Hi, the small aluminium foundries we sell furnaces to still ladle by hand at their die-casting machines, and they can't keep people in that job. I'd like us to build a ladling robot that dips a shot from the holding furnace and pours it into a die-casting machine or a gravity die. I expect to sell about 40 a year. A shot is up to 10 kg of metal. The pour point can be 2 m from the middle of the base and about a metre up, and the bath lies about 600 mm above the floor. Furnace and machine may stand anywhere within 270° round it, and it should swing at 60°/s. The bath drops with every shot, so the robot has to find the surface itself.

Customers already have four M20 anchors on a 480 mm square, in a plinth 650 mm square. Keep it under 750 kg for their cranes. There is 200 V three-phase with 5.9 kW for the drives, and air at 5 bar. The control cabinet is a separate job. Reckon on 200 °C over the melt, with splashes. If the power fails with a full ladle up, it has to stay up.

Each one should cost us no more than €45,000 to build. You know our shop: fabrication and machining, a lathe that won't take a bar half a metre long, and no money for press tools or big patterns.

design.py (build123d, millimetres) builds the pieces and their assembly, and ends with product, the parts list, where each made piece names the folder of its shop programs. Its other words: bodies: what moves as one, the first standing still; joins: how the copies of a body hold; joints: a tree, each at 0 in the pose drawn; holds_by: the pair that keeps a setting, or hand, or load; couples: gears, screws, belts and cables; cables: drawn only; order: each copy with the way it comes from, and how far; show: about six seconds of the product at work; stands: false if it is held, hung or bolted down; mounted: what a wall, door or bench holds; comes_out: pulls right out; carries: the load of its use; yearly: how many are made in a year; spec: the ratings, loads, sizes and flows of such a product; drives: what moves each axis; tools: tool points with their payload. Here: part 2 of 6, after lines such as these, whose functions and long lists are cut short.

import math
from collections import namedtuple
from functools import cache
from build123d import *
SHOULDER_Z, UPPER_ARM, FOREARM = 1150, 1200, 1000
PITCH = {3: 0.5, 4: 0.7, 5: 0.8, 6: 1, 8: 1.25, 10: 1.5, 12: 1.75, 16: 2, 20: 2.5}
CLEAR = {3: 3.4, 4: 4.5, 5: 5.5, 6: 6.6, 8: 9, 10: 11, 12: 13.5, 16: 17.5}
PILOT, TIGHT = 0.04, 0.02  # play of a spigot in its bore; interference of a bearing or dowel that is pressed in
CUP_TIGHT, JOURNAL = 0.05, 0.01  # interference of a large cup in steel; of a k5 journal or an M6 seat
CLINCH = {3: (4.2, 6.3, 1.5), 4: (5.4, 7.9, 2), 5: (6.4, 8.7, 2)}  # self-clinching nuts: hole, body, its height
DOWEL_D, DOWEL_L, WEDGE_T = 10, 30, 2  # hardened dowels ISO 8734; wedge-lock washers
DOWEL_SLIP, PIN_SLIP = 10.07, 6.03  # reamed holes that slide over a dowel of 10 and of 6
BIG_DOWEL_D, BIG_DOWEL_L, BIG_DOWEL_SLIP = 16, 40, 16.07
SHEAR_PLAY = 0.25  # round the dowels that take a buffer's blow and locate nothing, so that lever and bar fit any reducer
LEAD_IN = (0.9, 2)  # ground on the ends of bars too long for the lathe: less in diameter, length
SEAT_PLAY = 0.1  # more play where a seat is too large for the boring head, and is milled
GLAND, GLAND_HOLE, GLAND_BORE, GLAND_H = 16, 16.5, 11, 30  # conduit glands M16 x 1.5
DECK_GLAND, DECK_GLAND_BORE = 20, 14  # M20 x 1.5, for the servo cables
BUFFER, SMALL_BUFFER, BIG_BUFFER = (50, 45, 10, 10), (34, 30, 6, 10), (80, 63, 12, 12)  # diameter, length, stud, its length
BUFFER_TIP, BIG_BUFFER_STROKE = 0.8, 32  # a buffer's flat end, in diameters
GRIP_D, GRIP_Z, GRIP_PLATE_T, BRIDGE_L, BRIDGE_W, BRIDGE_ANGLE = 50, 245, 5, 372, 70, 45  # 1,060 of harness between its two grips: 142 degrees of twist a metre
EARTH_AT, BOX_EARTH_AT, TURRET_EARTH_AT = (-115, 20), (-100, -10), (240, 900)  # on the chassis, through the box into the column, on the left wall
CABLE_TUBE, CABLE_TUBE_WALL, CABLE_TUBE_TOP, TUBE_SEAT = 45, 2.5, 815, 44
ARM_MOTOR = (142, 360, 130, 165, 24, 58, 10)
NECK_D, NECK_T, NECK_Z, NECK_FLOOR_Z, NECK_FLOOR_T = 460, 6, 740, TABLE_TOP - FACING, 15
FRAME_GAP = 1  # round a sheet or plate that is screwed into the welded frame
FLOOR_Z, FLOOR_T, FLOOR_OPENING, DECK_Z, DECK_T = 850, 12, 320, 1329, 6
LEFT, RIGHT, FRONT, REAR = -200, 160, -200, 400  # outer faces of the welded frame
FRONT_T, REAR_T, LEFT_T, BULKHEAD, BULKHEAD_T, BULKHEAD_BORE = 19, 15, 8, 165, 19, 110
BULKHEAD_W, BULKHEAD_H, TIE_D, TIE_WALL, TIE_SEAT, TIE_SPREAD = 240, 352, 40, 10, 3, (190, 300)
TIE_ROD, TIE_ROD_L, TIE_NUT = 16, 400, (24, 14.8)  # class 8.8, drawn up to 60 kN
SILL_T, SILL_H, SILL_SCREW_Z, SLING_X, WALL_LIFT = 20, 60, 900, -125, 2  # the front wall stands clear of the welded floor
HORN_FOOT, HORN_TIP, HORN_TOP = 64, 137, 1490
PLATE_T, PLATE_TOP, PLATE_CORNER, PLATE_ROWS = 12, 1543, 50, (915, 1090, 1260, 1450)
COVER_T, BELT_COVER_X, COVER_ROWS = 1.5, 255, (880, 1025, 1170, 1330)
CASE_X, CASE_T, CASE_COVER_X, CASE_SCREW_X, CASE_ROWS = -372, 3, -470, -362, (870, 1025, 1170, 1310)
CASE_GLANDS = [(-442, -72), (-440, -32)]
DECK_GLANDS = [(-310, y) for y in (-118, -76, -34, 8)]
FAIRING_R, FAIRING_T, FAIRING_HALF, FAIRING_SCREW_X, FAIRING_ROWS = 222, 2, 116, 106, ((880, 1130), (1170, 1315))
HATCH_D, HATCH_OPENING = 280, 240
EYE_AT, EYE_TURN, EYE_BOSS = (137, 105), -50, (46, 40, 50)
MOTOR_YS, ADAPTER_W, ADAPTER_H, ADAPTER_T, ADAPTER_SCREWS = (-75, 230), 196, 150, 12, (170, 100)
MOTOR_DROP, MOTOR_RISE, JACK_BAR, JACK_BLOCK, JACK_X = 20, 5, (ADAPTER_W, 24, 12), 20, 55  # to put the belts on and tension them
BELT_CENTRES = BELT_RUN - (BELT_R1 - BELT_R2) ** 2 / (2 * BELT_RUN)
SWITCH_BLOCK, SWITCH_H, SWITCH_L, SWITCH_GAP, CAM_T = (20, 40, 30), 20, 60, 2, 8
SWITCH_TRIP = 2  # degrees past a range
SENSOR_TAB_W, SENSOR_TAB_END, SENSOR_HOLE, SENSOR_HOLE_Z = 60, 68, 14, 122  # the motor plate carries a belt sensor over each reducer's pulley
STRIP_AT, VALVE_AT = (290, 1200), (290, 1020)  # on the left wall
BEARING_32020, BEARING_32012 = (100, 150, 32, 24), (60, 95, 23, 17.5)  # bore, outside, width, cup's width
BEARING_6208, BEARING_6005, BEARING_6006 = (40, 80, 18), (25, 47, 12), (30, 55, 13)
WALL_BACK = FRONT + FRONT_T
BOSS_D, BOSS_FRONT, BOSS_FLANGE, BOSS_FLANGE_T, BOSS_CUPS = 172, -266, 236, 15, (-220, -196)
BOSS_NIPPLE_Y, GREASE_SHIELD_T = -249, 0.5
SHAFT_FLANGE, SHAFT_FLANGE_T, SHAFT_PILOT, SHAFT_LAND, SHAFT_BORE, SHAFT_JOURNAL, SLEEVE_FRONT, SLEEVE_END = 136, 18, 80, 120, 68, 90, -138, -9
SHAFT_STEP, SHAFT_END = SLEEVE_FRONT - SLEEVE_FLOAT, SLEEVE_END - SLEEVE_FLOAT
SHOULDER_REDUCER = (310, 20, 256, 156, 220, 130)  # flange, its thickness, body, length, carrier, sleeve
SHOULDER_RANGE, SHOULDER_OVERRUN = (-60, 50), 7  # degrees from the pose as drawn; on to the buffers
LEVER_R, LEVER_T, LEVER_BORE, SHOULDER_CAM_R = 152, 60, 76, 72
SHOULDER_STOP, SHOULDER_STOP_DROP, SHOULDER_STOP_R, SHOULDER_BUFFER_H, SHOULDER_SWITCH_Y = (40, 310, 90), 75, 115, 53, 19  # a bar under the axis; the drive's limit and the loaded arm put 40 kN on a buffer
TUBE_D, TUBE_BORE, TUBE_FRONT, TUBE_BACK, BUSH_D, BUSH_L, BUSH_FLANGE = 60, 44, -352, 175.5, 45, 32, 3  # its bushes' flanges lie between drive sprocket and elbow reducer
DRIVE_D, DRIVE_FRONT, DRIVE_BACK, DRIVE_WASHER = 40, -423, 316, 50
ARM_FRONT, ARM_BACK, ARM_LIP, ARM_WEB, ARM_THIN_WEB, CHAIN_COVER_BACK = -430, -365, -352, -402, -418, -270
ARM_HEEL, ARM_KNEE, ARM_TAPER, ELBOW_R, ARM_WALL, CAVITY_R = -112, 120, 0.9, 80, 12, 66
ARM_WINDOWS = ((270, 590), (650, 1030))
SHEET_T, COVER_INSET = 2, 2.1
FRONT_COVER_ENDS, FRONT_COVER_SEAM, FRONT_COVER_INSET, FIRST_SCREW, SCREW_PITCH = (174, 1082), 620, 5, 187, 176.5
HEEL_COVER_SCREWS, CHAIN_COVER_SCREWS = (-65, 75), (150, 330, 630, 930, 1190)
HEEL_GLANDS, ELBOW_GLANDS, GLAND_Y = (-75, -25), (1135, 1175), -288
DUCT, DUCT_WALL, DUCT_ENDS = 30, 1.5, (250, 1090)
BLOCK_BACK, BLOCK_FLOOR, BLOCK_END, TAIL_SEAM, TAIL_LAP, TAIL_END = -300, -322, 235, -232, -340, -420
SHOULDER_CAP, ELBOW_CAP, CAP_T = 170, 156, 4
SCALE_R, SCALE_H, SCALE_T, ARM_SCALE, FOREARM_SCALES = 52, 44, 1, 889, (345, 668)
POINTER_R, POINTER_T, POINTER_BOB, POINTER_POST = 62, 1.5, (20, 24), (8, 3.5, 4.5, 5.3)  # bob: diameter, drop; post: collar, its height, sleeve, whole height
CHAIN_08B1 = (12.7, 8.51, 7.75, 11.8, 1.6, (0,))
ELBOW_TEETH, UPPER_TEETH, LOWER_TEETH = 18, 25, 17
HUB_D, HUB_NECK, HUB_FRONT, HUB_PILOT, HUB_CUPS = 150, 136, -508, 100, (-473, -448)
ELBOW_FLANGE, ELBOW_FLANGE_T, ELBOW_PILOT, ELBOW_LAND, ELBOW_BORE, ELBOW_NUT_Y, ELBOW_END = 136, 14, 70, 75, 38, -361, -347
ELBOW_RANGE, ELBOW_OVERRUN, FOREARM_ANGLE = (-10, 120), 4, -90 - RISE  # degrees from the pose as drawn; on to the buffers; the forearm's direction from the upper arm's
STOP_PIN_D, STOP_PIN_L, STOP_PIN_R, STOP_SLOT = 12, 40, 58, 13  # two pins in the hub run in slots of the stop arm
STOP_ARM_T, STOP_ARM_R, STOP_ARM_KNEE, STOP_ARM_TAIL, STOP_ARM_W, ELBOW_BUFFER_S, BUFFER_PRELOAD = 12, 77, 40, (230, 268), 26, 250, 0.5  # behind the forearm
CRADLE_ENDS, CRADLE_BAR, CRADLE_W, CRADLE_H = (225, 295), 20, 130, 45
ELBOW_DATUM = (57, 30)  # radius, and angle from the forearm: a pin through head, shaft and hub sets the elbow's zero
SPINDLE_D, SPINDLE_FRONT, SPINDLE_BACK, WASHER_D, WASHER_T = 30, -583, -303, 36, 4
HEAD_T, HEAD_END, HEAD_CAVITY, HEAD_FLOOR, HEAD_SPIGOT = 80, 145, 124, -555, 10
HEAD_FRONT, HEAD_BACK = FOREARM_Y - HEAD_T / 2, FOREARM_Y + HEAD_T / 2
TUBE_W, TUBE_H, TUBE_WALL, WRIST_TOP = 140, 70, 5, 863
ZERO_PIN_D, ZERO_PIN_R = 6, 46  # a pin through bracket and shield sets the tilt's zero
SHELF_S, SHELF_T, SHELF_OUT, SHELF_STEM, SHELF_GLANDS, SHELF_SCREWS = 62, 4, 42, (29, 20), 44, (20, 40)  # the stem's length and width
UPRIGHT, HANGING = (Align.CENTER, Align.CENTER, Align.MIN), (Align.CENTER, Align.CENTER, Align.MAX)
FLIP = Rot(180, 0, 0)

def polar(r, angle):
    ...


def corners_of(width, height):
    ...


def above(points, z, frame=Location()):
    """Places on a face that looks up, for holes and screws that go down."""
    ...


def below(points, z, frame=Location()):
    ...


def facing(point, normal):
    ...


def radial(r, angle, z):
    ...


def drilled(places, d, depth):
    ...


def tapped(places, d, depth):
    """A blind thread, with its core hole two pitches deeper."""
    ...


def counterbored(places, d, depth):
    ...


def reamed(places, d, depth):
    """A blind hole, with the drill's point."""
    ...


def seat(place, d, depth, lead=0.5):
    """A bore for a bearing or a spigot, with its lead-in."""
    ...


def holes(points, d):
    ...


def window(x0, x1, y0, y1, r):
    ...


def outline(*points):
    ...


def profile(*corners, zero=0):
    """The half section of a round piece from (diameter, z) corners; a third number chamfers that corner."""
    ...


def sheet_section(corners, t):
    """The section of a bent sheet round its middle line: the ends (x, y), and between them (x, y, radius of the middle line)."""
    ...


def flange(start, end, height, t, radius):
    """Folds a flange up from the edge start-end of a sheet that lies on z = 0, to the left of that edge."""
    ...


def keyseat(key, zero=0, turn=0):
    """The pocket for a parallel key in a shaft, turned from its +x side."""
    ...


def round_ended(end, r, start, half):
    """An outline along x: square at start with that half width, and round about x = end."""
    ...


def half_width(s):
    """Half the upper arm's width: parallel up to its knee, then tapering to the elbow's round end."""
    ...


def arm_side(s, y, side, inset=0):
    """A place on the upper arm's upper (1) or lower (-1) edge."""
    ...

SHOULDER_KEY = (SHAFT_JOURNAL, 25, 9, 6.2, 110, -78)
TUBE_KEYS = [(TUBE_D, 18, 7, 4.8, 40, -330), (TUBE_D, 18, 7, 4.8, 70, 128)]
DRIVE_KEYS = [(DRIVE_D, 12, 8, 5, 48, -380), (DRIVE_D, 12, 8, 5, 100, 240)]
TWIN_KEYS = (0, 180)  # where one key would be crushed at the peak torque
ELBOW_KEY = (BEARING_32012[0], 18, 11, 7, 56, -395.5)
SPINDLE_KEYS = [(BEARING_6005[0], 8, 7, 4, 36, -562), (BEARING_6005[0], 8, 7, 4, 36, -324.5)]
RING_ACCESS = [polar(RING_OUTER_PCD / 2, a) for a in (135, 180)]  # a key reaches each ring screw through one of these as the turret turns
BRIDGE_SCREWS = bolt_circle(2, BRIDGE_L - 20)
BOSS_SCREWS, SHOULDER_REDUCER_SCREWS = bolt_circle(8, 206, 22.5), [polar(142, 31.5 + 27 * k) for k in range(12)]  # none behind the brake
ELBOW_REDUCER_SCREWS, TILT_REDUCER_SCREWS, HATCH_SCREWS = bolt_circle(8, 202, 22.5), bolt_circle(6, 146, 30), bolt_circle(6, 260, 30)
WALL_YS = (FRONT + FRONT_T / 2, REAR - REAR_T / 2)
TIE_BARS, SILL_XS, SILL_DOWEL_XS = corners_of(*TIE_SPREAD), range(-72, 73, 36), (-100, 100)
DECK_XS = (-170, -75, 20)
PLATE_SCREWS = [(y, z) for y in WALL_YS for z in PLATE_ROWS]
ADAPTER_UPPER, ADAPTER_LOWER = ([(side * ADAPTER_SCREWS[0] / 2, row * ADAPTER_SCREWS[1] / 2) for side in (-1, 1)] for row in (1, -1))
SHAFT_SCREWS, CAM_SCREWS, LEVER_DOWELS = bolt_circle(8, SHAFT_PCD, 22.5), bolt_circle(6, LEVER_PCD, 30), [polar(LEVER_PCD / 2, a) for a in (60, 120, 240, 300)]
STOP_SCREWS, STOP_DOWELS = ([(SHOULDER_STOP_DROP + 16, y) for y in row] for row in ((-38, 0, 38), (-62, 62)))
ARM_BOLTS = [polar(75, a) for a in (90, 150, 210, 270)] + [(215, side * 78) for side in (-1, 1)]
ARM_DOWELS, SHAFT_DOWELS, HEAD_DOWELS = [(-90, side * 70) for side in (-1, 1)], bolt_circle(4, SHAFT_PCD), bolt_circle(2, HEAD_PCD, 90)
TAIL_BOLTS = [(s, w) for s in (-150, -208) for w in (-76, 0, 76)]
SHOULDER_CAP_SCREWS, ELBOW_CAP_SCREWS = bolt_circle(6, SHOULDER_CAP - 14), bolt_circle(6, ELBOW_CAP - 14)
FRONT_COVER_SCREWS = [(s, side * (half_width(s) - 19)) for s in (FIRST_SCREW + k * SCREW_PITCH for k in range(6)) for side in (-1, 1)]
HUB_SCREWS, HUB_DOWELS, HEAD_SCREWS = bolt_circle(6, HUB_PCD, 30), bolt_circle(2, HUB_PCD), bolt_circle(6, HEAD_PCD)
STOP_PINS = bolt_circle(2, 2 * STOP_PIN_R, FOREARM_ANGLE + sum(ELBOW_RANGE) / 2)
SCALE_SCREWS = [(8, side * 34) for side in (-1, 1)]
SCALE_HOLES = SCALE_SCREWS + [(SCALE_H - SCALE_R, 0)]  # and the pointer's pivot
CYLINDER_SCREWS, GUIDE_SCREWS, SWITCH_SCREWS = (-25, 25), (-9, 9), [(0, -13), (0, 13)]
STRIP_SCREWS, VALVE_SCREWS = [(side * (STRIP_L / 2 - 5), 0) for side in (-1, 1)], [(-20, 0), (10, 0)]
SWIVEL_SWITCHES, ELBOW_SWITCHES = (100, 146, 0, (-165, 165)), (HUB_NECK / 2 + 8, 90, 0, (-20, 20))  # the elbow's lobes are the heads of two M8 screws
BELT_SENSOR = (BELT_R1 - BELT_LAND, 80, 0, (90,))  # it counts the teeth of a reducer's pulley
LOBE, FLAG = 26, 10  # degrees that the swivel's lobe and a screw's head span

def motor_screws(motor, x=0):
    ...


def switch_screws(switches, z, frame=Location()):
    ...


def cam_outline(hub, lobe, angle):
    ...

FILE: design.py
def make_swivel_cam():
    hub = 35
    with BuildPart() as cam:
        extrude(cam_outline(hub, SWIVEL_SWITCHES[0], SWIVEL_SWITCHES[2]), CAM_T, dir=(0, 0, 1))
        drilled([Pos(0, 0, CAM_T)], CABLE_TUBE + 0.3, CAM_T)
        drilled([radial(hub, 180, CAM_T / 2)], 5, hub)
    return cam.part


def make_switch_block():
    length, _, height = SWITCH_BLOCK
    with BuildPart() as block:
        Box(*SWITCH_BLOCK, align=UPRIGHT)
        drilled([facing((length / 2, 0, SWITCH_H), (1, 0, 0))], 12, length)  # M12 x 1
        drilled(above(SWITCH_SCREWS, height), CLEAR[5], height)
    return block.part


# ---- Turret. The walls across the shoulder axis are drawn about that axis, with y up and z toward the arm

WALL_FOOT, WALL_HEAD = FLOOR_Z + FLOOR_T - SHOULDER_Z, DECK_Z - SHOULDER_Z


def make_floor():
    with BuildPart() as floor:
        with BuildSketch():
            add(outline((LEFT, FRONT), (RIGHT, FRONT), (RIGHT, REAR), (LEFT, REAR)))
            Circle(NECK_D / 2)
            Circle(FLOOR_OPENING / 2, mode=Mode.SUBTRACT)
            holes(RING_ACCESS, 33)
        extrude(amount=FLOOR_T)
        drilled(above(BRIDGE_SCREWS, FLOOR_T, Rot(0, 0, BRIDGE_ANGLE)), 6, FLOOR_T)
    return floor.part


def make_grip_bridge():  # holds the harness to the turret
    with BuildPart() as bridge:
        with BuildSketch():
            RectangleRounded(BRIDGE_L, BRIDGE_W, 10)
            Circle(GRIP_D / 2, mode=Mode.SUBTRACT)
            holes(BRIDGE_SCREWS, CLEAR[6])
        extrude(amount=GRIP_PLATE_T)
    return bridge.part


def make_sill():  # the front wall is dowelled and screwed to this; face and holes are cut in the welded frame, square to the turntable's seat
    with BuildPart() as sill:
        with Locations((LEFT + LEFT_T, 0)):
            Box(RIGHT - FRAME_GAP - LEFT - LEFT_T, SILL_T, SILL_H, align=Align.MIN)
        for row, d in ((SILL_XS, 10), (SILL_DOWEL_XS, BIG_DOWEL_D - TIGHT)):
            drilled([facing((x, 0, SILL_SCREW_Z - FLOOR_Z - FLOOR_T), (0, -1, 0)) for x in row], d, SILL_T)
    return sill.part


def horned_wall(left, foot):
    top, deck = HORN_TOP - SHOULDER_Z, WALL_HEAD + DECK_T
    return outline((left, foot), (RIGHT, foot), (RIGHT, top), (HORN_TIP, top), (HORN_FOOT, deck), (HORN_FOOT, WALL_HEAD), (left, WALL_HEAD))


def wall_edge_threads(t):
    tapped([facing((x, WALL_HEAD, t / 2), (0, 1, 0)) for x in DECK_XS], 8, 17)
    tapped([facing((SLING_X, WALL_HEAD, t / 2), (0, 1, 0))], 10, 21)
    tapped([facing((RIGHT, z - SHOULDER_Z, t / 2), (1, 0, 0)) for z in PLATE_ROWS], 8, 16)


def make_front_wall():
    with BuildPart() as wall:
        extrude(horned_wall(LEFT + LEFT_T + FRAME_GAP, WALL_FOOT + WALL_LIFT), FRONT_T)
        seat(FLIP, BOSS_D + SEAT_PLAY, FRONT_T)
        drilled(below(BOSS_SCREWS, 0), 10, FRONT_T)
        tapped(below(SHOULDER_REDUCER_SCREWS, 0), 10, 12)
        tapped(above([(side * FAIRING_SCREW_X, z - SHOULDER_Z) for side in (-1, 1) for rows in FAIRING_ROWS for z in rows], FRONT_T), 5, 10)
        for place in below(TIE_BARS, 0):
            seat(place, TIE_D, TIE_SEAT)
        drilled(above(TIE_BARS, FRONT_T), TIE_ROD, FRONT_T)  # tapped right through, behind the fairings
        drilled(above([(x, SILL_SCREW_Z - SHOULDER_Z) for x in SILL_DOWEL_XS], FRONT_T), BIG_DOWEL_SLIP, FRONT_T)
        counterbored(above([(x, SILL_SCREW_Z - SHOULDER_Z) for x in SILL_XS], FRONT_T), 10, FRONT_T)
        wall_edge_threads(FRONT_T)
    return wall.part


def make_tie_bar():  # four of one length, each squeezed by its rod, hold the bulkhead in line with the front wall
    d, bore, length = TIE_D - PILOT, TIE_D - 2 * TIE_WALL, BULKHEAD - WALL_BACK + 2 * TIE_SEAT
    with BuildPart() as bar:
        revolve(profile((bore, 0), (d, 0, 0.4), (d, length, 0.4), (bore, length)), Axis.Z)
    return bar.part


def make_bulkhead():
    with BuildPart() as wall:
        with BuildSketch():
            RectangleRounded(BULKHEAD_W, BULKHEAD_H, 20)
        extrude(amount=BULKHEAD_T)
        seat(FLIP, BULKHEAD_BORE, BULKHEAD_T)
        seat(Pos(0, 0, BULKHEAD_T), BULKHEAD_BORE, 1)
        for place in above(TIE_BARS, BULKHEAD_T):
            seat(place, TIE_D, TIE_SEAT)
        drilled(below(TIE_BARS, 0), CLEAR[TIE_ROD], BULKHEAD_T)
        counterbored(below(TILT_REDUCER_SCREWS, 0), 8, BULKHEAD_T)
        drilled(below(ELBOW_REDUCER_SCREWS, 0), 8, BULKHEAD_T)
    return wall.part


def make_rear_wall():
    with BuildPart() as wall:
        with BuildSketch():
            add(horned_wall(LEFT, WALL_FOOT))
            Circle(HATCH_OPENING / 2, mode=Mode.SUBTRACT)
        extrude(amount=REAR_T)
        tapped(below(HATCH_SCREWS, 0), 5, 10)
        wall_edge_threads(REAR_T)
    return wall.part


def make_left_wall():
    fittings = [(y + a, z - SHOULDER_Z + b) for (y, z), pattern in ((STRIP_AT, STRIP_SCREWS), (VALVE_AT, VALVE_SCREWS)) for a, b in pattern]
    with BuildPart() as wall:
        with BuildSketch():
            add(outline((FRONT, WALL_FOOT), (REAR - REAR_T, WALL_FOOT), (REAR - REAR_T, WALL_HEAD), (FRONT, WALL_HEAD)))
            window(WALL_BACK + 35, BULKHEAD - 3, WALL_FOOT + 25, WALL_HEAD - 35, 40)
        extrude(amount=LEFT_T)
        drilled(above(fittings, LEFT_T), 4, LEFT_T)
        drilled([Pos(TURRET_EARTH_AT[0], TURRET_EARTH_AT[1] - SHOULDER_Z, LEFT_T)], 5, LEFT_T)
    return wall.part


def make_terminal_case():
    front, rear = FRONT + 2 * CASE_T, REAR - 2 * CASE_T
    with BuildPart() as case:
        with BuildSketch():
            add(outline((CASE_X, front), (LEFT, front), (LEFT, rear), (CASE_X, rear)))
            add(outline((CASE_COVER_X + 2, front + CASE_T), (CASE_X, front + CASE_T), (CASE_X, rear - CASE_T), (CASE_COVER_X + 2, rear - CASE_T)))
            Circle(NECK_D / 2 + 0.3, mode=Mode.SUBTRACT)
            holes(CASE_GLANDS, GLAND_HOLE)
        extrude(amount=CASE_T)
        flange((CASE_X, front), (LEFT, front), DECK_Z - FLOOR_Z, CASE_T, CASE_T)
        flange((LEFT, rear), (CASE_X, rear), DECK_Z - FLOOR_Z, CASE_T, CASE_T)
        drilled(turret_sides(CASE_SCREW_X, [z - FLOOR_Z for z in CASE_ROWS]), CLINCH[5][0], CASE_T)
    return case.part


def turret_sides(x, rows, proud=0):
    return [facing((x, y + side * proud, z), (0, side, 0)) for y, side in ((FRONT, -1), (REAR, 1)) for z in rows]


def make_deck():
    horn, front, rear = HORN_FOOT - 2, WALL_BACK + FRAME_GAP, REAR - REAR_T - FRAME_GAP
    with BuildPart() as deck:
        with BuildSketch():
            Circle(FAIRING_R)
            add(outline((-FAIRING_R, FRONT), (FAIRING_R, FRONT), (FAIRING_R, FAIRING_R), (-FAIRING_R, FAIRING_R)), mode=Mode.SUBTRACT)
            add(outline((CASE_X, FRONT), (RIGHT - FRAME_GAP, FRONT), (RIGHT - FRAME_GAP, REAR), (CASE_X, REAR)))
            for y0, y1 in ((FRONT - 0.5, front), (rear, REAR)):  # room for the horns
                add(outline((horn, y0), (RIGHT, y0), (RIGHT, y1), (horn, y1)), mode=Mode.SUBTRACT)
            holes([(x, y) for x in DECK_XS for y in WALL_YS], CLEAR[8])
            holes([(SLING_X, y) for y in WALL_YS], CLEAR[10])
            holes(DECK_GLANDS, DECK_GLAND)
        extrude(amount=DECK_T)
    return deck.part


def cut_corner_outline(foot, top, corner):
    """Seen along x: the turret's width, with its upper corners cut."""
    return [(FRONT, foot), (FRONT, top - corner), (FRONT + corner, top), (REAR - corner, top), (REAR, top - corner), (REAR, foot)]


def make_motor_plate():
    with BuildPart() as plate:
        with BuildSketch():
            add(outline(*cut_corner_outline(WALL_FOOT, PLATE_TOP - SHOULDER_Z, PLATE_CORNER)))
            window(WALL_BACK + 30, BULKHEAD - 50, WALL_FOOT + 40, WALL_HEAD - 35, 40)
            window(BULKHEAD + 5, REAR - REAR_T - 25, WALL_FOOT + 40, WALL_HEAD - 35, 20)
            with Locations(*[(y, SENSOR_TAB_END) for y in MOTOR_YS]):
                RectangleRounded(SENSOR_TAB_W, WALL_HEAD - SENSOR_TAB_END, 8, align=(Align.CENTER, Align.MIN))
            holes([(y, SENSOR_HOLE_Z) for y in MOTOR_YS], SENSOR_HOLE)
            for y in MOTOR_YS:  # slots let the motors sink to take their belts, and rise to tension them
                with Locations((y, BELT_CENTRES + (MOTOR_RISE - MOTOR_DROP) / 2)):
                    SlotCenterToCenter(MOTOR_DROP + MOTOR_RISE, 80, rotation=90, mode=Mode.SUBTRACT)
                    with Locations(*corners_of(*ADAPTER_SCREWS)):
                        SlotCenterToCenter(MOTOR_DROP + MOTOR_RISE, 12, rotation=90, mode=Mode.SUBTRACT)
        extrude(amount=PLATE_T)
        drilled(above([(y, z - SHOULDER_Z) for y, z in PLATE_SCREWS], PLATE_T), CLEAR[8], PLATE_T)
        drilled([place for y in MOTOR_YS for place in switch_screws(BELT_SENSOR, PLATE_T, Pos(y, 0))], 5, PLATE_T)
        tapped([facing((y, z - SHOULDER_Z, PLATE_T / 2), (side, 0, 0)) for y, side in ((FRONT, -1), (REAR, 1)) for z in COVER_ROWS], 5, 10)
    return plate.part


def make_eye_boss():
    with BuildPart() as boss:
        Box(*EYE_BOSS, align=HANGING)
        tapped([Location()], 20, 34)
    return boss.part


def make_motor_adapter():
    with BuildPart() as adapter:
        with BuildSketch():
            RectangleRounded(ADAPTER_W, ADAPTER_H, 6)
        extrude(amount=ADAPTER_T)
        seat(FLIP, ARM_MOTOR[2], ADAPTER_T)
        drilled(below(motor_screws(ARM_MOTOR) + corners_of(*ADAPTER_SCREWS), 0), 10, ADAPTER_T)
    return adapter.part


def make_jack_bar():  # clamps an adapter's lower screws, and two jack screws lift it
    with BuildPart() as bar:
        with BuildSketch():
            RectangleRounded(*JACK_BAR[:2], 3)
            holes([(x, 0) for x, _ in ADAPTER_LOWER], CLEAR[10])
        extrude(amount=JACK_BAR[2])
    return bar.part


def make_jack_block():
    with BuildPart() as block:
        Box(JACK_BLOCK, JACK_BLOCK, JACK_BLOCK, align=HANGING)
        drilled([Location()], 8, JACK_BLOCK)
    return block.part


def tray(corners, depths):
    """A cover folded from one sheet. The corners run anticlockwise round its inside; each edge has a flange of that depth, or none."""
    t, spots = COVER_T, [Vector(*corner) for corner in corners]
    ways = [(b - a).normalized() for a, b in zip(spots, spots[1:] + spots[:1])]
    lefts = [Vector(-way.Y, way.X) for way in ways]
    face = [spot + (lefts[k - 1] + lefts[k]) * (t / (1 + lefts[k - 1].dot(lefts[k]))) for k, spot in enumerate(spots)]
    extrude(outline(*[(corner.X, corner.Y) for corner in face]), t)
    for k, depth in enumerate(depths):
        if depth:
            n = (k + 1) % len(spots)
            start, end, length = face[k] + ways[k] * t, face[n] - ways[k] * t, (spots[n] - spots[k]).length
            flange((start.X, start.Y), (end.X, end.Y), depth, t, t)
            with Locations(Plane((spots[k] + spots[n]) / 2 + Vector(0, 0, 2 * t), x_dir=ways[k], z_dir=(0, 0, 1))):  # closes the corners
                Box(length - 0.4, t, depth - 2 * t, align=(Align.CENTER, Align.MAX, Align.MIN))


def cover_holes(sides, rows, z):
    drilled([facing((x + side * COVER_T, row - FLOOR_Z, z), (side, 0, 0)) for x, side in zip(sides, (-1, 1)) for row in rows], CLEAR[5], COVER_T)


def make_belt_cover():
    depth = BELT_COVER_X - RIGHT
    with BuildPart() as cover:
        tray([(-y, z) for y, z in cut_corner_outline(COVER_T, PLATE_TOP - FLOOR_Z, PLATE_CORNER)], [depth + 2] * 5 + [depth - FRAME_GAP])
        drilled([facing((0, COVER_T, BELT_COVER_X), (0, 1, 0))], NECK_D + 2, COVER_T)  # clears the neck
        cover_holes((-REAR, -FRONT), COVER_ROWS, depth - PLATE_T / 2)
    return cover.part


def make_terminal_cover():
    top, screws_at = DECK_Z + DECK_T - FLOOR_Z, CASE_SCREW_X - CASE_COVER_X
    with BuildPart() as cover:
        tray([(REAR, 0), (REAR, top), (FRONT, top), (FRONT, 0)], [screws_at + 8] * 3 + [0])
        cover_holes((FRONT, REAR), CASE_ROWS, screws_at)
    return cover.part


def fairing(z0, z1, rows):
    """A rolled sheet that carries the neck's curve up the front wall, with an ear at each side; z = 0 is the shoulder's height."""
    r, ear, turn = FAIRING_R - FAIRING_T / 2, FRONT - FAIRING_T / 2, math.radians(23)
    apex = -r / math.cos(turn)
    x = (ear - apex) / math.tan(turn)
    middle_line = [(-FAIRING_HALF, ear), (-x, ear, 2 * FAIRING_T), (0, apex, r), (x, ear, 2 * FAIRING_T), (FAIRING_HALF, ear)]
    extrude(Pos(0, 0, z0) * sheet_section(middle_line, FAIRING_T), z1 - z0, dir=(0, 0, 1))
    loft([Plane.XZ.offset(y) * Face(Wire([Edge.make_ellipse((BOSS_D / 2 + 1) * y / -ear, BOSS_D / 2 + 1)])) for y in (-ear + 0.01, FAIRING_R + 1)], mode=Mode.SUBTRACT)  # cut square to the sheet
    drilled([facing((side * FAIRING_SCREW_X, FRONT - FAIRING_T, z - SHOULDER_Z), (0, -1, 0)) for side in (-1, 1) for z in rows], CLEAR[5], FAIRING_T)


def make_lower_fairing():
    with BuildPart() as sheet:
        fairing(WALL_FOOT + FRAME_GAP, -FRAME_GAP / 2, FAIRING_ROWS[0])
    return sheet.part


def make_upper_fairing():
    with BuildPart() as sheet:
        fairing(FRAME_GAP / 2, WALL_HEAD - FRAME_GAP, FAIRING_ROWS[1])
    return sheet.part


def make_hatch():
    with BuildPart() as hatch:
        with BuildSketch():
            Circle(HATCH_D / 2)
            holes(HATCH_SCREWS, CLEAR[5])
        extrude(amount=COVER_T)
    return hatch.part


# ---- Shoulder

SHOULDER_CONES = (BOSS_CUPS[0] - BEARING_32020[2], BOSS_CUPS[1] + BEARING_32020[2])
SHOULDER_THREAD = (SHOULDER_CONES[1] - 5, SHAFT_STEP)  # M100 x 2
SHAFT_ZERO = BLOCK_BACK - 5


def make_shoulder_housing():
    nose, rim, cup, back = BOSS_D - PILOT, BOSS_FLANGE - PILOT, BEARING_32020[1] - CUP_TIGHT, WALL_BACK + BOSS_FLANGE_T
    with BuildPart() as housing:
        revolve(profile((cup, BOSS_FRONT, 1), (nose, BOSS_FRONT, 1), (nose, WALL_BACK), (rim, WALL_BACK, 0.5), (rim, back, 1), (cup, back, 1),
                        (cup, BOSS_CUPS[1]), (cup - 12, BOSS_CUPS[1]), (cup - 12, BOSS_CUPS[0]), (cup, BOSS_CUPS[0]), zero=BOSS_FRONT), Axis.Z)
        drilled(above(BOSS_SCREWS, back - BOSS_FRONT), CLEAR[10], BOSS_FLANGE_T)
        drilled([radial(nose / 2, 90, BOSS_NIPPLE_Y - BOSS_FRONT)], 6, nose / 2)  # grease goes in behind the seal and through both bearings
    return housing.part


def make_shoulder_shaft():
    pilot, journal, end, back = SHAFT_PILOT - PILOT, BEARING_32020[0], SHAFT_JOURNAL - TIGHT, BLOCK_BACK + SHAFT_FLANGE_T
    with BuildPart() as shaft:
        revolve(profile((SHAFT_BORE, SHAFT_ZERO, 1), (pilot, SHAFT_ZERO, 1), (pilot, BLOCK_BACK), (SHAFT_FLANGE, BLOCK_BACK, 0.5), (SHAFT_FLANGE, back, 0.5),
                        (SHAFT_LAND, back), (SHAFT_LAND, SHOULDER_CONES[0], 1.5), (journal + TIGHT, SHOULDER_CONES[0]), (journal + TIGHT, SHOULDER_THREAD[0]),
                        (journal, SHOULDER_THREAD[0]), (journal, SHAFT_STEP, 1.5), (end, SHAFT_STEP),
                        (end, SHAFT_END, 1), (SHAFT_BORE, SHAFT_END, 1), zero=SHAFT_ZERO), Axis.Z)
        for turn in TWIN_KEYS:
            keyseat(SHOULDER_KEY, SHAFT_ZERO, turn)
        tapped(below(SHAFT_SCREWS, BLOCK_BACK - SHAFT_ZERO), 10, 22)
        reamed(below(SHAFT_DOWELS, BLOCK_BACK - SHAFT_ZERO), DOWEL_D - TIGHT, DOWEL_L / 2)
    return shaft.part


SHOULDER_SWING = (SHOULDER_RANGE[1] - SHOULDER_RANGE[0]) / 2
LEVER_HEEL = FOREARM_ANGLE - sum(SHOULDER_RANGE) / 2  # from the upper arm: the side that faces the stop bar in the middle of the range


def lever_flank(r, side):
    """A point of a flank, which touches its buffer's rim at the overrun and lies square on it at half its stroke."""
    rim = Vector(SHOULDER_STOP_DROP - BIG_BUFFER[1], SHOULDER_STOP_R - BUFFER_TIP * BIG_BUFFER[0] / 2)
    offset = rim.X + BIG_BUFFER_STROKE / 2
    lean = math.degrees(math.atan2(rim.Y, rim.X) - math.acos(offset / rim.length) + math.acos(offset / r))
    return polar(r, LEVER_HEEL + side * (SHOULDER_SWING + SHOULDER_OVERRUN + lean))


def make_stop_lever():  # dowelled to the reducer's sleeve
    hub = SHOULDER_REDUCER[5] / 2
    with BuildPart() as lever:
        with BuildSketch() as sketch:
            add(outline(lever_flank(hub / 2, 1), lever_flank(2 * LEVER_R, 1), lever_flank(2 * LEVER_R, -1), lever_flank(hub / 2, -1)))
            Circle(LEVER_R, mode=Mode.INTERSECT)
            Circle(hub)
            fillet(sketch.vertices(), 4)
            Circle(LEVER_BORE / 2, mode=Mode.SUBTRACT)
        extrude(amount=LEVER_T)
        drilled(above(CAM_SCREWS, LEVER_T), CLEAR[10], LEVER_T)
        drilled(above(LEVER_DOWELS, LEVER_T), DOWEL_D + SHEAR_PLAY, LEVER_T)
    return lever.part


def make_shoulder_cam():  # its rim works the two switches, and meets nothing
    relief = SHOULDER_SWING + SWITCH_TRIP + math.degrees(math.asin(SHOULDER_SWITCH_Y / SHOULDER_CAM_R))
    with BuildPart() as cam:
        with BuildSketch():
            Circle(SHOULDER_CAM_R)
            add(outline((0, 0), *[polar(2 * SHOULDER_CAM_R, LEVER_HEEL + k * relief) for k in (-1, 0, 1)]), mode=Mode.SUBTRACT)
            Circle(SHOULDER_REDUCER[5] / 2)
            Circle(LEVER_BORE / 2, mode=Mode.SUBTRACT)
        extrude(amount=CAM_T)
        drilled(above(CAM_SCREWS, CAM_T), CLEAR[10], CAM_T)
    return cam.part


STOP_FACES = [facing((SHOULDER_STOP_DROP, side * SHOULDER_STOP_R, SHOULDER_BUFFER_H), (-1, 0, 0)) for side in (-1, 1)]
SHOULDER_BACK = WALL_BACK + SHOULDER_REDUCER[3]
STOP_BAR = Pos(0, 0, SHOULDER_BACK) * Rot(0, 0, 90)  # about the shoulder's axis, with x downward
STOP_SWITCHES = [facing((SHOULDER_STOP_DROP + SHOULDER_STOP[0], side * SHOULDER_SWITCH_Y, SLEEVE_END + LEVER_T + CAM_T / 2 - SHOULDER_BACK), (1, 0, 0)) for side in (-1, 1)]


def make_shoulder_stop():  # one bar, dowelled to the reducer's case, carries both buffers and both switches
    with BuildPart() as bar:
        with Locations((SHOULDER_STOP_DROP, 0)):
            Box(*SHOULDER_STOP, align=(Align.MIN, Align.CENTER, Align.MIN))
        drilled(above(STOP_SCREWS, SHOULDER_STOP[2]), CLEAR[12], SHOULDER_STOP[2])
        drilled(below(STOP_DOWELS, 0), BIG_DOWEL_D + SHEAR_PLAY, SHOULDER_STOP[2])
        tapped(STOP_FACES, BIG_BUFFER[2], BIG_BUFFER[3] + 3)
        drilled(STOP_SWITCHES, 12, SHOULDER_STOP[0])  # M12 x 1
    return bar.part


def led_in(d, length):
    """The outside of a long shaft, with a lead-in at each end."""
    return (d - LEAD_IN[0], 0), (d, LEAD_IN[1]), (d, length - LEAD_IN[1]), (d - LEAD_IN[0], length)


def make_tilt_tube():
    length, d = TUBE_BACK - TUBE_FRONT, TUBE_D - PILOT
    with BuildPart() as tube:
        revolve(profile((BUSH_D, 0), *led_in(d, length), (BUSH_D, length), (BUSH_D, length - BUSH_L), (TUBE_BORE, length - BUSH_L), (TUBE_BORE, BUSH_L), (BUSH_D, BUSH_L)), Axis.Z)
        for key in TUBE_KEYS:
            keyseat(key, TUBE_FRONT)
    return tube.part


def make_elbow_drive_shaft():  # ground bar, h6
    length = DRIVE_BACK - DRIVE_FRONT
    with BuildPart() as shaft:
        revolve(profile((0, 0), *led_in(DRIVE_D, length), (0, length)), Axis.Z)
        for turn in TWIN_KEYS:
            keyseat(DRIVE_KEYS[0], DRIVE_FRONT, turn)
        keyseat(DRIVE_KEYS[1], DRIVE_FRONT)
        tapped([Pos(0, 0, length)], 8, 18)
    return shaft.part

def washer_blank(d):
    with BuildSketch() as blank:
        Circle(d / 2)
        Circle(CLEAR[8] / 2, mode=Mode.SUBTRACT)
    return blank.sketch


def make_shaft_washer():  # stops the elbow's drive shaft on its reducer
    with BuildPart() as washer:
        extrude(washer_blank(DRIVE_WASHER), WASHER_T)
    return washer.part


# ---- Upper arm

def arm_outline(inset, start):
    knee = half_width(ARM_KNEE) - inset
    with BuildSketch() as sketch:
        add(round_ended(UPPER_ARM, ELBOW_R - inset, max(start, ARM_KNEE), half_width(start) - inset))
        if start < ARM_KNEE:
            add(outline((start, -knee), (ARM_KNEE, -knee), (ARM_KNEE, knee), (start, knee)))
    return sketch.sketch


def make_upper_arm():
    z = lambda y: y - ARM_FRONT
    lip, inner = BLOCK_END + 5, lambda s: half_width(s) - ARM_WALL - 1
    with BuildPart() as arm:
        extrude(arm_outline(0, ARM_HEEL), z(ARM_BACK))
        extrude(Pos(-FRAME_GAP, 0) * arm_outline(COVER_INSET, lip + FRAME_GAP), z(ARM_LIP))  # the chain cover laps over this, clear of its round end
        with BuildSketch(Plane.XY.offset(z(ARM_WEB))):  # chain way
            with Locations((UPPER_ARM / 4, 0)):
                SlotCenterToCenter(UPPER_ARM / 2, 2 * CAVITY_R)
            add(arm_outline(ARM_WALL, lip + 15))
            fillet([v for v in vertices() if abs(v.X - lip - 15) < 1e-3 and abs(v.Y) > CAVITY_R + 1], 10)
        extrude(amount=ARM_LIP - ARM_WEB, mode=Mode.SUBTRACT)
        with BuildSketch(Plane.XY.offset(z(ARM_THIN_WEB))) as relief:
            s0, s1 = lip + 18, UPPER_ARM - 105
            add(outline((s0, -inner(s0)), (s1, -inner(s1)), (s1, inner(s1)), (s0, inner(s0))))
            fillet(relief.vertices(), 10)
        extrude(amount=ARM_WEB - ARM_THIN_WEB, mode=Mode.SUBTRACT)
        with BuildSketch():  # the turnbuckles are reached through these
            for s0, s1 in ARM_WINDOWS:
                with Locations(((s0 + s1) / 2, 0)):
                    RectangleRounded(s1 - s0, 2 * (half_width(s1) - 28), 20)
        extrude(amount=z(ARM_WEB), mode=Mode.SUBTRACT)
        seat(FLIP, BEARING_6208[1], z(DRIVE_FRONT) + BEARING_6208[2])
        drilled([FLIP], BEARING_6208[1] - 8, z(ARM_WEB))
        counterbored(below(ARM_BOLTS, 0), 10, z(ARM_BACK))
        reamed(above(ARM_DOWELS, z(ARM_BACK)), DOWEL_SLIP, DOWEL_L / 2 + 1)
        tapped(below(SHOULDER_CAP_SCREWS, 0), 5, 10)
        drilled(below(FRONT_COVER_SCREWS, 0), 5, z(ARM_THIN_WEB))
        drilled(below([p for p in FRONT_COVER_SCREWS if p[0] < lip], 0), 5 - PITCH[5], z(ARM_THIN_WEB) + 2 * PITCH[5])
        elbow = Pos(UPPER_ARM, 0)
        seat(elbow * FLIP, HUB_PILOT + SEAT_PLAY, 5)
        drilled([elbow * FLIP], HUB_PILOT - 12, z(ARM_WEB))
        counterbored(above(HUB_SCREWS, z(ARM_WEB), elbow), 8, z(ARM_WEB))
        reamed(below(HUB_DOWELS, 0, elbow), DOWEL_SLIP, DOWEL_L / 2 + 1)
        drilled([arm_side(s, z((ARM_BACK + ARM_LIP) / 2), side) for s in CHAIN_COVER_SCREWS if s > lip for side in (-1, 1)], 5, ARM_WALL + 1)
    return arm.part


def make_shoulder_block():
    z, half, end = lambda y: y - ARM_BACK, half_width(0) - COVER_INSET, half_width(BLOCK_END) - COVER_INSET
    with BuildPart() as block:
        extrude(outline((TAIL_SEAM, -half), (ARM_KNEE, -half), (BLOCK_END, -end), (BLOCK_END, end), (ARM_KNEE, half), (TAIL_SEAM, half)), z(BLOCK_BACK))
        with Locations((ARM_HEEL + 2.5, 0, z(TAIL_LAP))):  # half lap for the counterweight
            Box(200, 200, 50, align=(Align.MAX, Align.CENTER, Align.MIN), mode=Mode.SUBTRACT)
        with BuildSketch():  # room for the sprockets, open toward the elbow
            with Locations((BLOCK_END / 2, 0)):
                SlotCenterToCenter(BLOCK_END, 2 * CAVITY_R)
        extrude(amount=z(BLOCK_FLOOR), mode=Mode.SUBTRACT)
        seat(Pos(0, 0, z(BLOCK_BACK)), SHAFT_PILOT, z(BLOCK_BACK))
        counterbored(below(SHAFT_SCREWS, z(BLOCK_FLOOR)), 10, BLOCK_BACK - BLOCK_FLOOR)
        drilled(below(TAIL_BOLTS, 0), CLEAR[12], z(TAIL_LAP))
        tapped(below(ARM_BOLTS, 0), 10, 24)
        drilled(below(ARM_DOWELS, 0), DOWEL_D - TIGHT, DOWEL_L / 2)
        drilled(above(SHAFT_DOWELS, z(BLOCK_BACK)), DOWEL_SLIP, DOWEL_L / 2 + 1)
        tapped([arm_side(s, z((ARM_BACK + ARM_LIP) / 2), side) for s in (*HEEL_COVER_SCREWS, CHAIN_COVER_SCREWS[0]) for side in (-1, 1)], 5, 12)
    return block.part


def tail_outline(end):
    half = half_width(0) - COVER_INSET
    return outline((TAIL_END, -half), (end, -half), (end, half), (TAIL_END, half))


def make_counterweight():
    with BuildPart() as weight:
        extrude(tail_outline(ARM_HEEL), BLOCK_BACK - TAIL_LAP)
        tapped(below(TAIL_BOLTS, 0), 12, 26)
    return weight.part


def make_counterweight_pad():
    with BuildPart() as pad:
        extrude(tail_outline(TAIL_SEAM - 1.5), TAIL_LAP - ARM_BACK)
    return pad.part


def make_shoulder_cap():
    spigot, deep = BEARING_6208[1] - 0.1, CAP_T + DRIVE_FRONT - ARM_FRONT
    with BuildPart() as cap:
        revolve(profile((0, 0), (SHOULDER_CAP, 0, 1), (SHOULDER_CAP, CAP_T), (spigot, CAP_T), (spigot, deep, 0.5), (spigot - 9, deep), (spigot - 9, CAP_T), (0, CAP_T)), Axis.Z)
        drilled(below(SHOULDER_CAP_SCREWS, 0), CLEAR[5], CAP_T)
    return cap.part


def front_cover(s0, s1):
    a, b = half_width(s0) - FRONT_COVER_INSET, half_width(s1) - FRONT_COVER_INSET
    with BuildSketch() as sketch:
        add(outline((s0, -a), (s1, -b), (s1, b), (s0, a)))
        fillet(sketch.vertices(), 2)
        holes([p for p in FRONT_COVER_SCREWS if s0 < p[0] < s1], CLEAR[5])
    return sketch.sketch


def scale_screws(s, way):
    return [(s + way * a, b) for a, b in SCALE_HOLES]


def make_lower_front_cover():
    with BuildPart() as cover:
        extrude(front_cover(FRONT_COVER_ENDS[0], FRONT_COVER_SEAM - 1), SHEET_T)
    return cover.part


def make_upper_front_cover():
    with BuildPart() as cover:
        extrude(front_cover(FRONT_COVER_SEAM + 1, FRONT_COVER_ENDS[1]), SHEET_T)
        drilled(below(scale_screws(ARM_SCALE, 1), 0), CLINCH[3][0], SHEET_T)
    return cover.part


def make_angle_scale():
    drop = SCALE_R - SCALE_H
    with BuildPart() as dial:
        with BuildSketch():
            with Locations((-drop, 0)):
                Circle(SCALE_R)
            Rectangle(2 * SCALE_R, 2 * SCALE_R, align=(Align.MAX, Align.CENTER), mode=Mode.SUBTRACT)
            holes(SCALE_SCREWS, CLEAR[3])
        extrude(amount=SCALE_T)
        with BuildSketch(Plane.XY.offset(SCALE_T)):  # engraved every 10 degrees
            for angle, inner, outer in SCALE_TICKS:
                with Locations(Pos(-drop, 0) * Rot(0, 0, angle) * Pos((inner + outer) / 2, 0)):
                    Rectangle(outer - inner, 0.4)
        extrude(amount=-0.3, mode=Mode.SUBTRACT)
    return dial.part


def make_pointer():  # stands plumb over its scale
    bob, drop = POINTER_BOB
    with BuildPart() as pointer:
        with BuildSketch():
            add(outline((-drop, -1.5), (0, -1.5), (POINTER_R, -0.75), (POINTER_R, 0.75), (0, 1.5), (-drop, 1.5)))
            Circle(POINTER_POST[0] / 2 + 0.5)
            with Locations((-drop, 0)):
                Circle(bob / 2)
            Circle(POINTER_POST[2] / 2 + 0.1, mode=Mode.SUBTRACT)
        extrude(amount=POINTER_T)
    return pointer.part


SCALE_TICKS = [(angle, SCALE_R - (13 if angle % 30 == 0 and abs(angle) < 60 else 8), SCALE_R - 2) for angle in range(-70, 71, 10)]
COVER_DEPTH, COVER_SCREW_Z = CHAIN_COVER_BACK - ARM_BACK - 0.3, CHAIN_COVER_BACK - (ARM_BACK + ARM_LIP) / 2
COVER_PROUD = COVER_INSET - SHEET_T  # the covers' sides lie this far inside the arm's


def cover_side_holes(screws, glands):
    """The chain covers are drawn on their backs, so the arm's lower edge lies at +y."""
    drilled([arm_side(s, COVER_SCREW_Z, side, COVER_PROUD) for s in screws for side in (-1, 1)], CLEAR[5], SHEET_T + 0.1)
    drilled([arm_side(s, CHAIN_COVER_BACK - GLAND_Y, 1, COVER_PROUD) for s in glands], GLAND_HOLE, SHEET_T + 0.1)


def make_heel_cover():
    half, heel, end = half_width(0) - COVER_INSET - SHEET_T, ARM_HEEL + 2 * SHEET_T, ARM_KNEE - 0.5
    with BuildPart() as cover:
        with BuildSketch():
            add(outline((heel, -half), (end, -half), (end, half), (heel, half)))
            with Locations((end / 2, 0)):
                SlotCenterToCenter(end, SHAFT_LAND + 6, mode=Mode.SUBTRACT)  # slides over the shaft
            with Locations((heel, -half), (heel, half)):
                Rectangle(2 * SHEET_T, 2 * SHEET_T, mode=Mode.SUBTRACT)
        extrude(amount=SHEET_T)
        flange((heel + SHEET_T, -half), (end, -half), COVER_DEPTH, SHEET_T, SHEET_T)
        flange((end, half), (heel + SHEET_T, half), COVER_DEPTH, SHEET_T, SHEET_T)
        flange((heel, half - SHEET_T), (heel, SHEET_T - half), CHAIN_COVER_BACK - BLOCK_BACK - 0.5, SHEET_T, SHEET_T)
        cover_side_holes(HEEL_COVER_SCREWS, HEEL_GLANDS)
    return cover.part


def make_chain_cover():
    inset, start, tongue = COVER_INSET + SHEET_T, ARM_KNEE + 0.5, SHAFT_LAND / 2 + 2.5
    x, y = polar(ELBOW_R - inset, 90 - ARM_TAPER)
    near, far = (start, half_width(start) - inset / math.cos(math.radians(ARM_TAPER))), (UPPER_ARM + x, y)
    with BuildPart() as cover:
        with BuildSketch():
            add(outline((near[0], -near[1]), (far[0], -far[1]), far, near))
            add(outline((tongue, -tongue), (start, -tongue), (start, tongue), (tongue, tongue)))  # closes the heel cover's slot
            with BuildSketch(mode=Mode.PRIVATE) as end:
                with Locations((UPPER_ARM, 0)):
                    Circle(ELBOW_R - COVER_INSET)
                with Locations((far[0] + SHEET_T, 0)):
                    Rectangle(200, 200, align=(Align.MAX, Align.CENTER), mode=Mode.SUBTRACT)
                with Locations((far[0], 0)):
                    Rectangle(2 * SHEET_T, 2 * (y - SHEET_T), align=(Align.MIN, Align.CENTER))
            add(end.sketch)
        extrude(amount=SHEET_T)
        flange((near[0], -near[1]), (far[0], -far[1]), COVER_DEPTH, SHEET_T, SHEET_T)
        flange(far, near, COVER_DEPTH, SHEET_T, SHEET_T)
        cover_side_holes(CHAIN_COVER_SCREWS, ELBOW_GLANDS)
    return cover.part


COVER_END_R, COVER_END_SPAN = ELBOW_R - COVER_INSET + 0.05, 180 - 2 * ARM_TAPER - 0.4


def make_chain_cover_end():
    r = COVER_END_R
    with BuildPart() as end:
        revolve(Rot(0, 0, -COVER_END_SPAN / 2) * profile((2 * r, 0), (2 * (r + SHEET_T), 0), (2 * (r + SHEET_T), COVER_DEPTH), (2 * r, COVER_DEPTH)), Axis.Z, COVER_END_SPAN)
    return end.part


def make_cable_duct():  # keeps leads and hoses off the chain
    with BuildPart() as duct:
        with BuildSketch(Plane.YZ):
            RectangleRounded(DUCT, DUCT, 2 * DUCT_WALL)
            RectangleRounded(DUCT - 2 * DUCT_WALL, DUCT - 2 * DUCT_WALL, DUCT_WALL, mode=Mode.SUBTRACT)
        extrude(amount=DUCT_ENDS[1] - DUCT_ENDS[0])
    return duct.part


# ---- Elbow

ELBOW_CONES = (HUB_CUPS[0] - BEARING_32012[2], HUB_CUPS[1] + BEARING_32012[2])
ELBOW_ZERO, ELBOW_THREAD = HEAD_BACK - 5, (ELBOW_NUT_Y - 5, ELBOW_END)  # M60 x 2
SPINDLE_SHOULDERS = (ELBOW_ZERO + 2 * BEARING_6005[2], ELBOW_END - BEARING_6005[2])  # two bearings share the lower chain's pull
NIPPLE_Y = sum(HUB_CUPS) / 2
STOP_ARM_Y = HEAD_BACK + ELBOW_FLANGE_T
STOP_PIN_Y = STOP_ARM_Y + 1
FLAGS = [radial(HUB_NECK / 2, FOREARM_ANGLE + angle + end + side * (SWITCH_TRIP + FLAG / 2), STOP_ARM_Y + STOP_ARM_T + SWITCH_H) for angle, end, side in zip(ELBOW_SWITCHES[3], ELBOW_RANGE, (-1, 1))]
TAIL_FACES = [facing((ELBOW_BUFFER_S, side * STOP_ARM_W / 2, STOP_ARM_T / 2), (0, side, 0)) for side in (-1, 1)]


def make_elbow_hub():
    cup, pilot, back = BEARING_32012[1] - CUP_TIGHT, HUB_PILOT - PILOT, ARM_FRONT + 4
    with BuildPart() as hub:
        revolve(profile((cup, HUB_FRONT, 1), (HUB_NECK, HUB_FRONT, 1), (HUB_NECK, ARM_FRONT - 22), (HUB_D, ARM_FRONT - 22, 4), (HUB_D, ARM_FRONT, 0.5), (pilot, ARM_FRONT), (pilot, back, 0.5),
                        (cup, back, 0.5), (cup, HUB_CUPS[1]), (cup - 9, HUB_CUPS[1]), (cup - 9, HUB_CUPS[0]), (cup, HUB_CUPS[0]), zero=HUB_FRONT), Axis.Z)
        tapped(above(HUB_SCREWS, ARM_FRONT - HUB_FRONT), 8, 19)
        reamed(above(HUB_DOWELS, ARM_FRONT - HUB_FRONT), DOWEL_D - TIGHT, DOWEL_L / 2)
        drilled([radial(HUB_NECK / 2, 0, NIPPLE_Y - HUB_FRONT)], 6, HUB_NECK / 2)  # grease way
        reamed(below(STOP_PINS, 0), STOP_PIN_D - TIGHT, STOP_PIN_Y + STOP_PIN_L - HUB_FRONT)
        reamed(below([polar(*ELBOW_DATUM)], 0, Rot(0, 0, FOREARM_ANGLE)), PIN_SLIP, 12)
        tapped([Pos(0, 0, -HUB_FRONT) * flag for flag in FLAGS], 8, 12)
    return hub.part


def make_stop_arm():
    """It rides loose on the elbow's shaft, with two buffers on its tail, in a cradle on the forearm. Past each end of the range the hub's pins hold it back."""
    r, (neck, end), half = STOP_ARM_R, STOP_ARM_TAIL, STOP_ARM_W / 2
    swing = (ELBOW_RANGE[1] - ELBOW_RANGE[0]) / 2 + ELBOW_OVERRUN - math.degrees((STOP_SLOT - STOP_PIN_D) / 2 / STOP_PIN_R)
    with BuildPart() as arm:
        with BuildSketch():
            Circle(r)
            add(outline((0, -r), (STOP_ARM_KNEE, -r), (neck, -half), (end, -half), (end, half), (neck, half), (STOP_ARM_KNEE, r), (0, r)))
            Circle(ELBOW_LAND / 2 + 0.2, mode=Mode.SUBTRACT)
            for middle in (0, 180):
                SlotArc(Edge.make_three_point_arc(*[polar(STOP_PIN_R, middle + k * swing) for k in (-1, 0, 1)]), STOP_SLOT, mode=Mode.SUBTRACT)
        extrude(amount=STOP_ARM_T)
        tapped(TAIL_FACES, SMALL_BUFFER[2], 8)
        drilled(switch_screws(ELBOW_SWITCHES, STOP_ARM_T), 5, STOP_ARM_T)
    return arm.part


def make_buffer_cradle():  # welded on the forearm's back
    (top, foot), cheek = CRADLE_ENDS, STOP_ARM_W / 2 + WASHER_T + SMALL_BUFFER[1] - BUFFER_PRELOAD
    with BuildPart() as cradle:
        with BuildSketch():
            with Locations(((top + foot) / 2, 0)):
                RectangleRounded(foot - top, CRADLE_W, 4)
            window(0, foot - CRADLE_BAR, -cheek, cheek, 10)
        extrude(amount=CRADLE_H)
    return cradle.part


def make_elbow_shaft():
    pilot, journal, bearing, back = ELBOW_PILOT - PILOT, BEARING_32012[0], BEARING_6005[1] - TIGHT, HEAD_BACK + ELBOW_FLANGE_T
    floor = SPINDLE_SHOULDERS[1] - 0.3  # the spindle, not this seat, places the rear bearing
    with BuildPart() as shaft:
        revolve(profile((bearing, ELBOW_ZERO, 0.5), (pilot, ELBOW_ZERO, 1), (pilot, HEAD_BACK), (ELBOW_FLANGE, HEAD_BACK, 0.5), (ELBOW_FLANGE, back, 0.5), (ELBOW_LAND, back),
                        (ELBOW_LAND, ELBOW_CONES[0], 1.5), (journal + TIGHT, ELBOW_CONES[0]), (journal + TIGHT, ELBOW_CONES[1]), (journal, ELBOW_CONES[1]),
                        (journal, ELBOW_END, 1.5), (bearing, ELBOW_END, 0.5), (bearing, floor),
                        (ELBOW_BORE, floor), (ELBOW_BORE, SPINDLE_SHOULDERS[0]), (bearing, SPINDLE_SHOULDERS[0]), zero=ELBOW_ZERO), Axis.Z)
        keyseat(ELBOW_KEY, ELBOW_ZERO)
        drilled(below(HEAD_SCREWS, HEAD_BACK - ELBOW_ZERO), 8, ELBOW_FLANGE_T)
        drilled(below(HEAD_DOWELS, HEAD_BACK - ELBOW_ZERO), DOWEL_D - TIGHT, ELBOW_FLANGE_T)
        drilled(below([polar(*ELBOW_DATUM)], HEAD_BACK - ELBOW_ZERO, Rot(0, 0, 180)), PIN_SLIP, ELBOW_FLANGE_T)
    return shaft.part


def make_tilt_spindle():
    d, front, back = BEARING_6005[0] + JOURNAL, SPINDLE_FRONT + 0.5, SPINDLE_BACK - 0.5
    with BuildPart() as spindle:
        revolve(profile((0, front), (d, front, 1), (d, SPINDLE_SHOULDERS[0]), (SPINDLE_D, SPINDLE_SHOULDERS[0]), (SPINDLE_D, SPINDLE_SHOULDERS[1]), (d, SPINDLE_SHOULDERS[1]),
                        (d, back, 1), (0, back), zero=SPINDLE_FRONT), Axis.Z)
        for key in SPINDLE_KEYS:
            for turn in TWIN_KEYS:
                keyseat(key, SPINDLE_FRONT, turn)
        tapped([Pos(0, 0, front - SPINDLE_FRONT) * FLIP, Pos(0, 0, back - SPINDLE_FRONT)], 8, 18)
    return spindle.part


def make_end_washer():
    with BuildPart() as washer:
        extrude(washer_blank(WASHER_D), WASHER_T)
    return washer.part


# ---- Forearm

def chain_radius(chain, teeth):
    return chain[0] / 2 / math.sin(math.pi / teeth)


def probe_side(s, across, out):
    """A place on the forearm's electrode side, from the forearm's middle plane."""
    return Plane((s, -out, across), x_dir=(1, 0, 0), z_dir=(0, -1, 0)).location


def make_elbow_head():
    inner_w, inner_h = TUBE_W - 2 * TUBE_WALL, TUBE_H - 2 * TUBE_WALL
    foot = Plane((HEAD_END, 0, HEAD_T / 2), x_dir=(0, 1, 0), z_dir=(1, 0, 0))
    with BuildPart() as head:
        extrude(round_ended(0, ELBOW_R, HEAD_END, ELBOW_R), HEAD_T)
        with BuildSketch(foot):  # locates the tube
            RectangleRounded(inner_w - 0.4, inner_h - 0.4, 4)
        extrude(amount=HEAD_SPIGOT)
        seat(FLIP, HEAD_CAVITY, HEAD_FLOOR - HEAD_FRONT)
        seat(Pos(0, 0, HEAD_T), ELBOW_PILOT, HEAD_T)
        run = chain_radius(CHAIN_08B1, LOWER_TEETH)
        drilled(above([(-run, 0), (run, 0)], HEAD_SPIGOT, foot.location), 32, HEAD_END + HEAD_SPIGOT - 25)  # chain ways
        drilled(above(HEAD_SCREWS, HEAD_T), CLEAR[8], HEAD_BACK - HEAD_FLOOR)
        drilled(above(HEAD_DOWELS, HEAD_T), DOWEL_SLIP, HEAD_BACK - HEAD_FLOOR)
        drilled(above([polar(*ELBOW_DATUM)], HEAD_T), CLEAR[ZERO_PIN_D], HEAD_BACK - HEAD_FLOOR)
        tapped(below(ELBOW_CAP_SCREWS, 0), 5, 10)
        tapped([probe_side(s, HEAD_T / 2, ELBOW_R) for s in SHELF_SCREWS], 5, 10)
    return head.part


def make_elbow_cap():
    spigot = HEAD_CAVITY - 0.2
    with BuildPart() as cap:
        revolve(profile((0, 0), (ELBOW_CAP, 0, 1), (ELBOW_CAP, CAP_T), (spigot, CAP_T), (spigot, CAP_T + 4, 0.5), (0, CAP_T + 4)), Axis.Z)
        drilled(below(ELBOW_CAP_SCREWS, 0), CLEAR[5], CAP_T)
    return cap.part
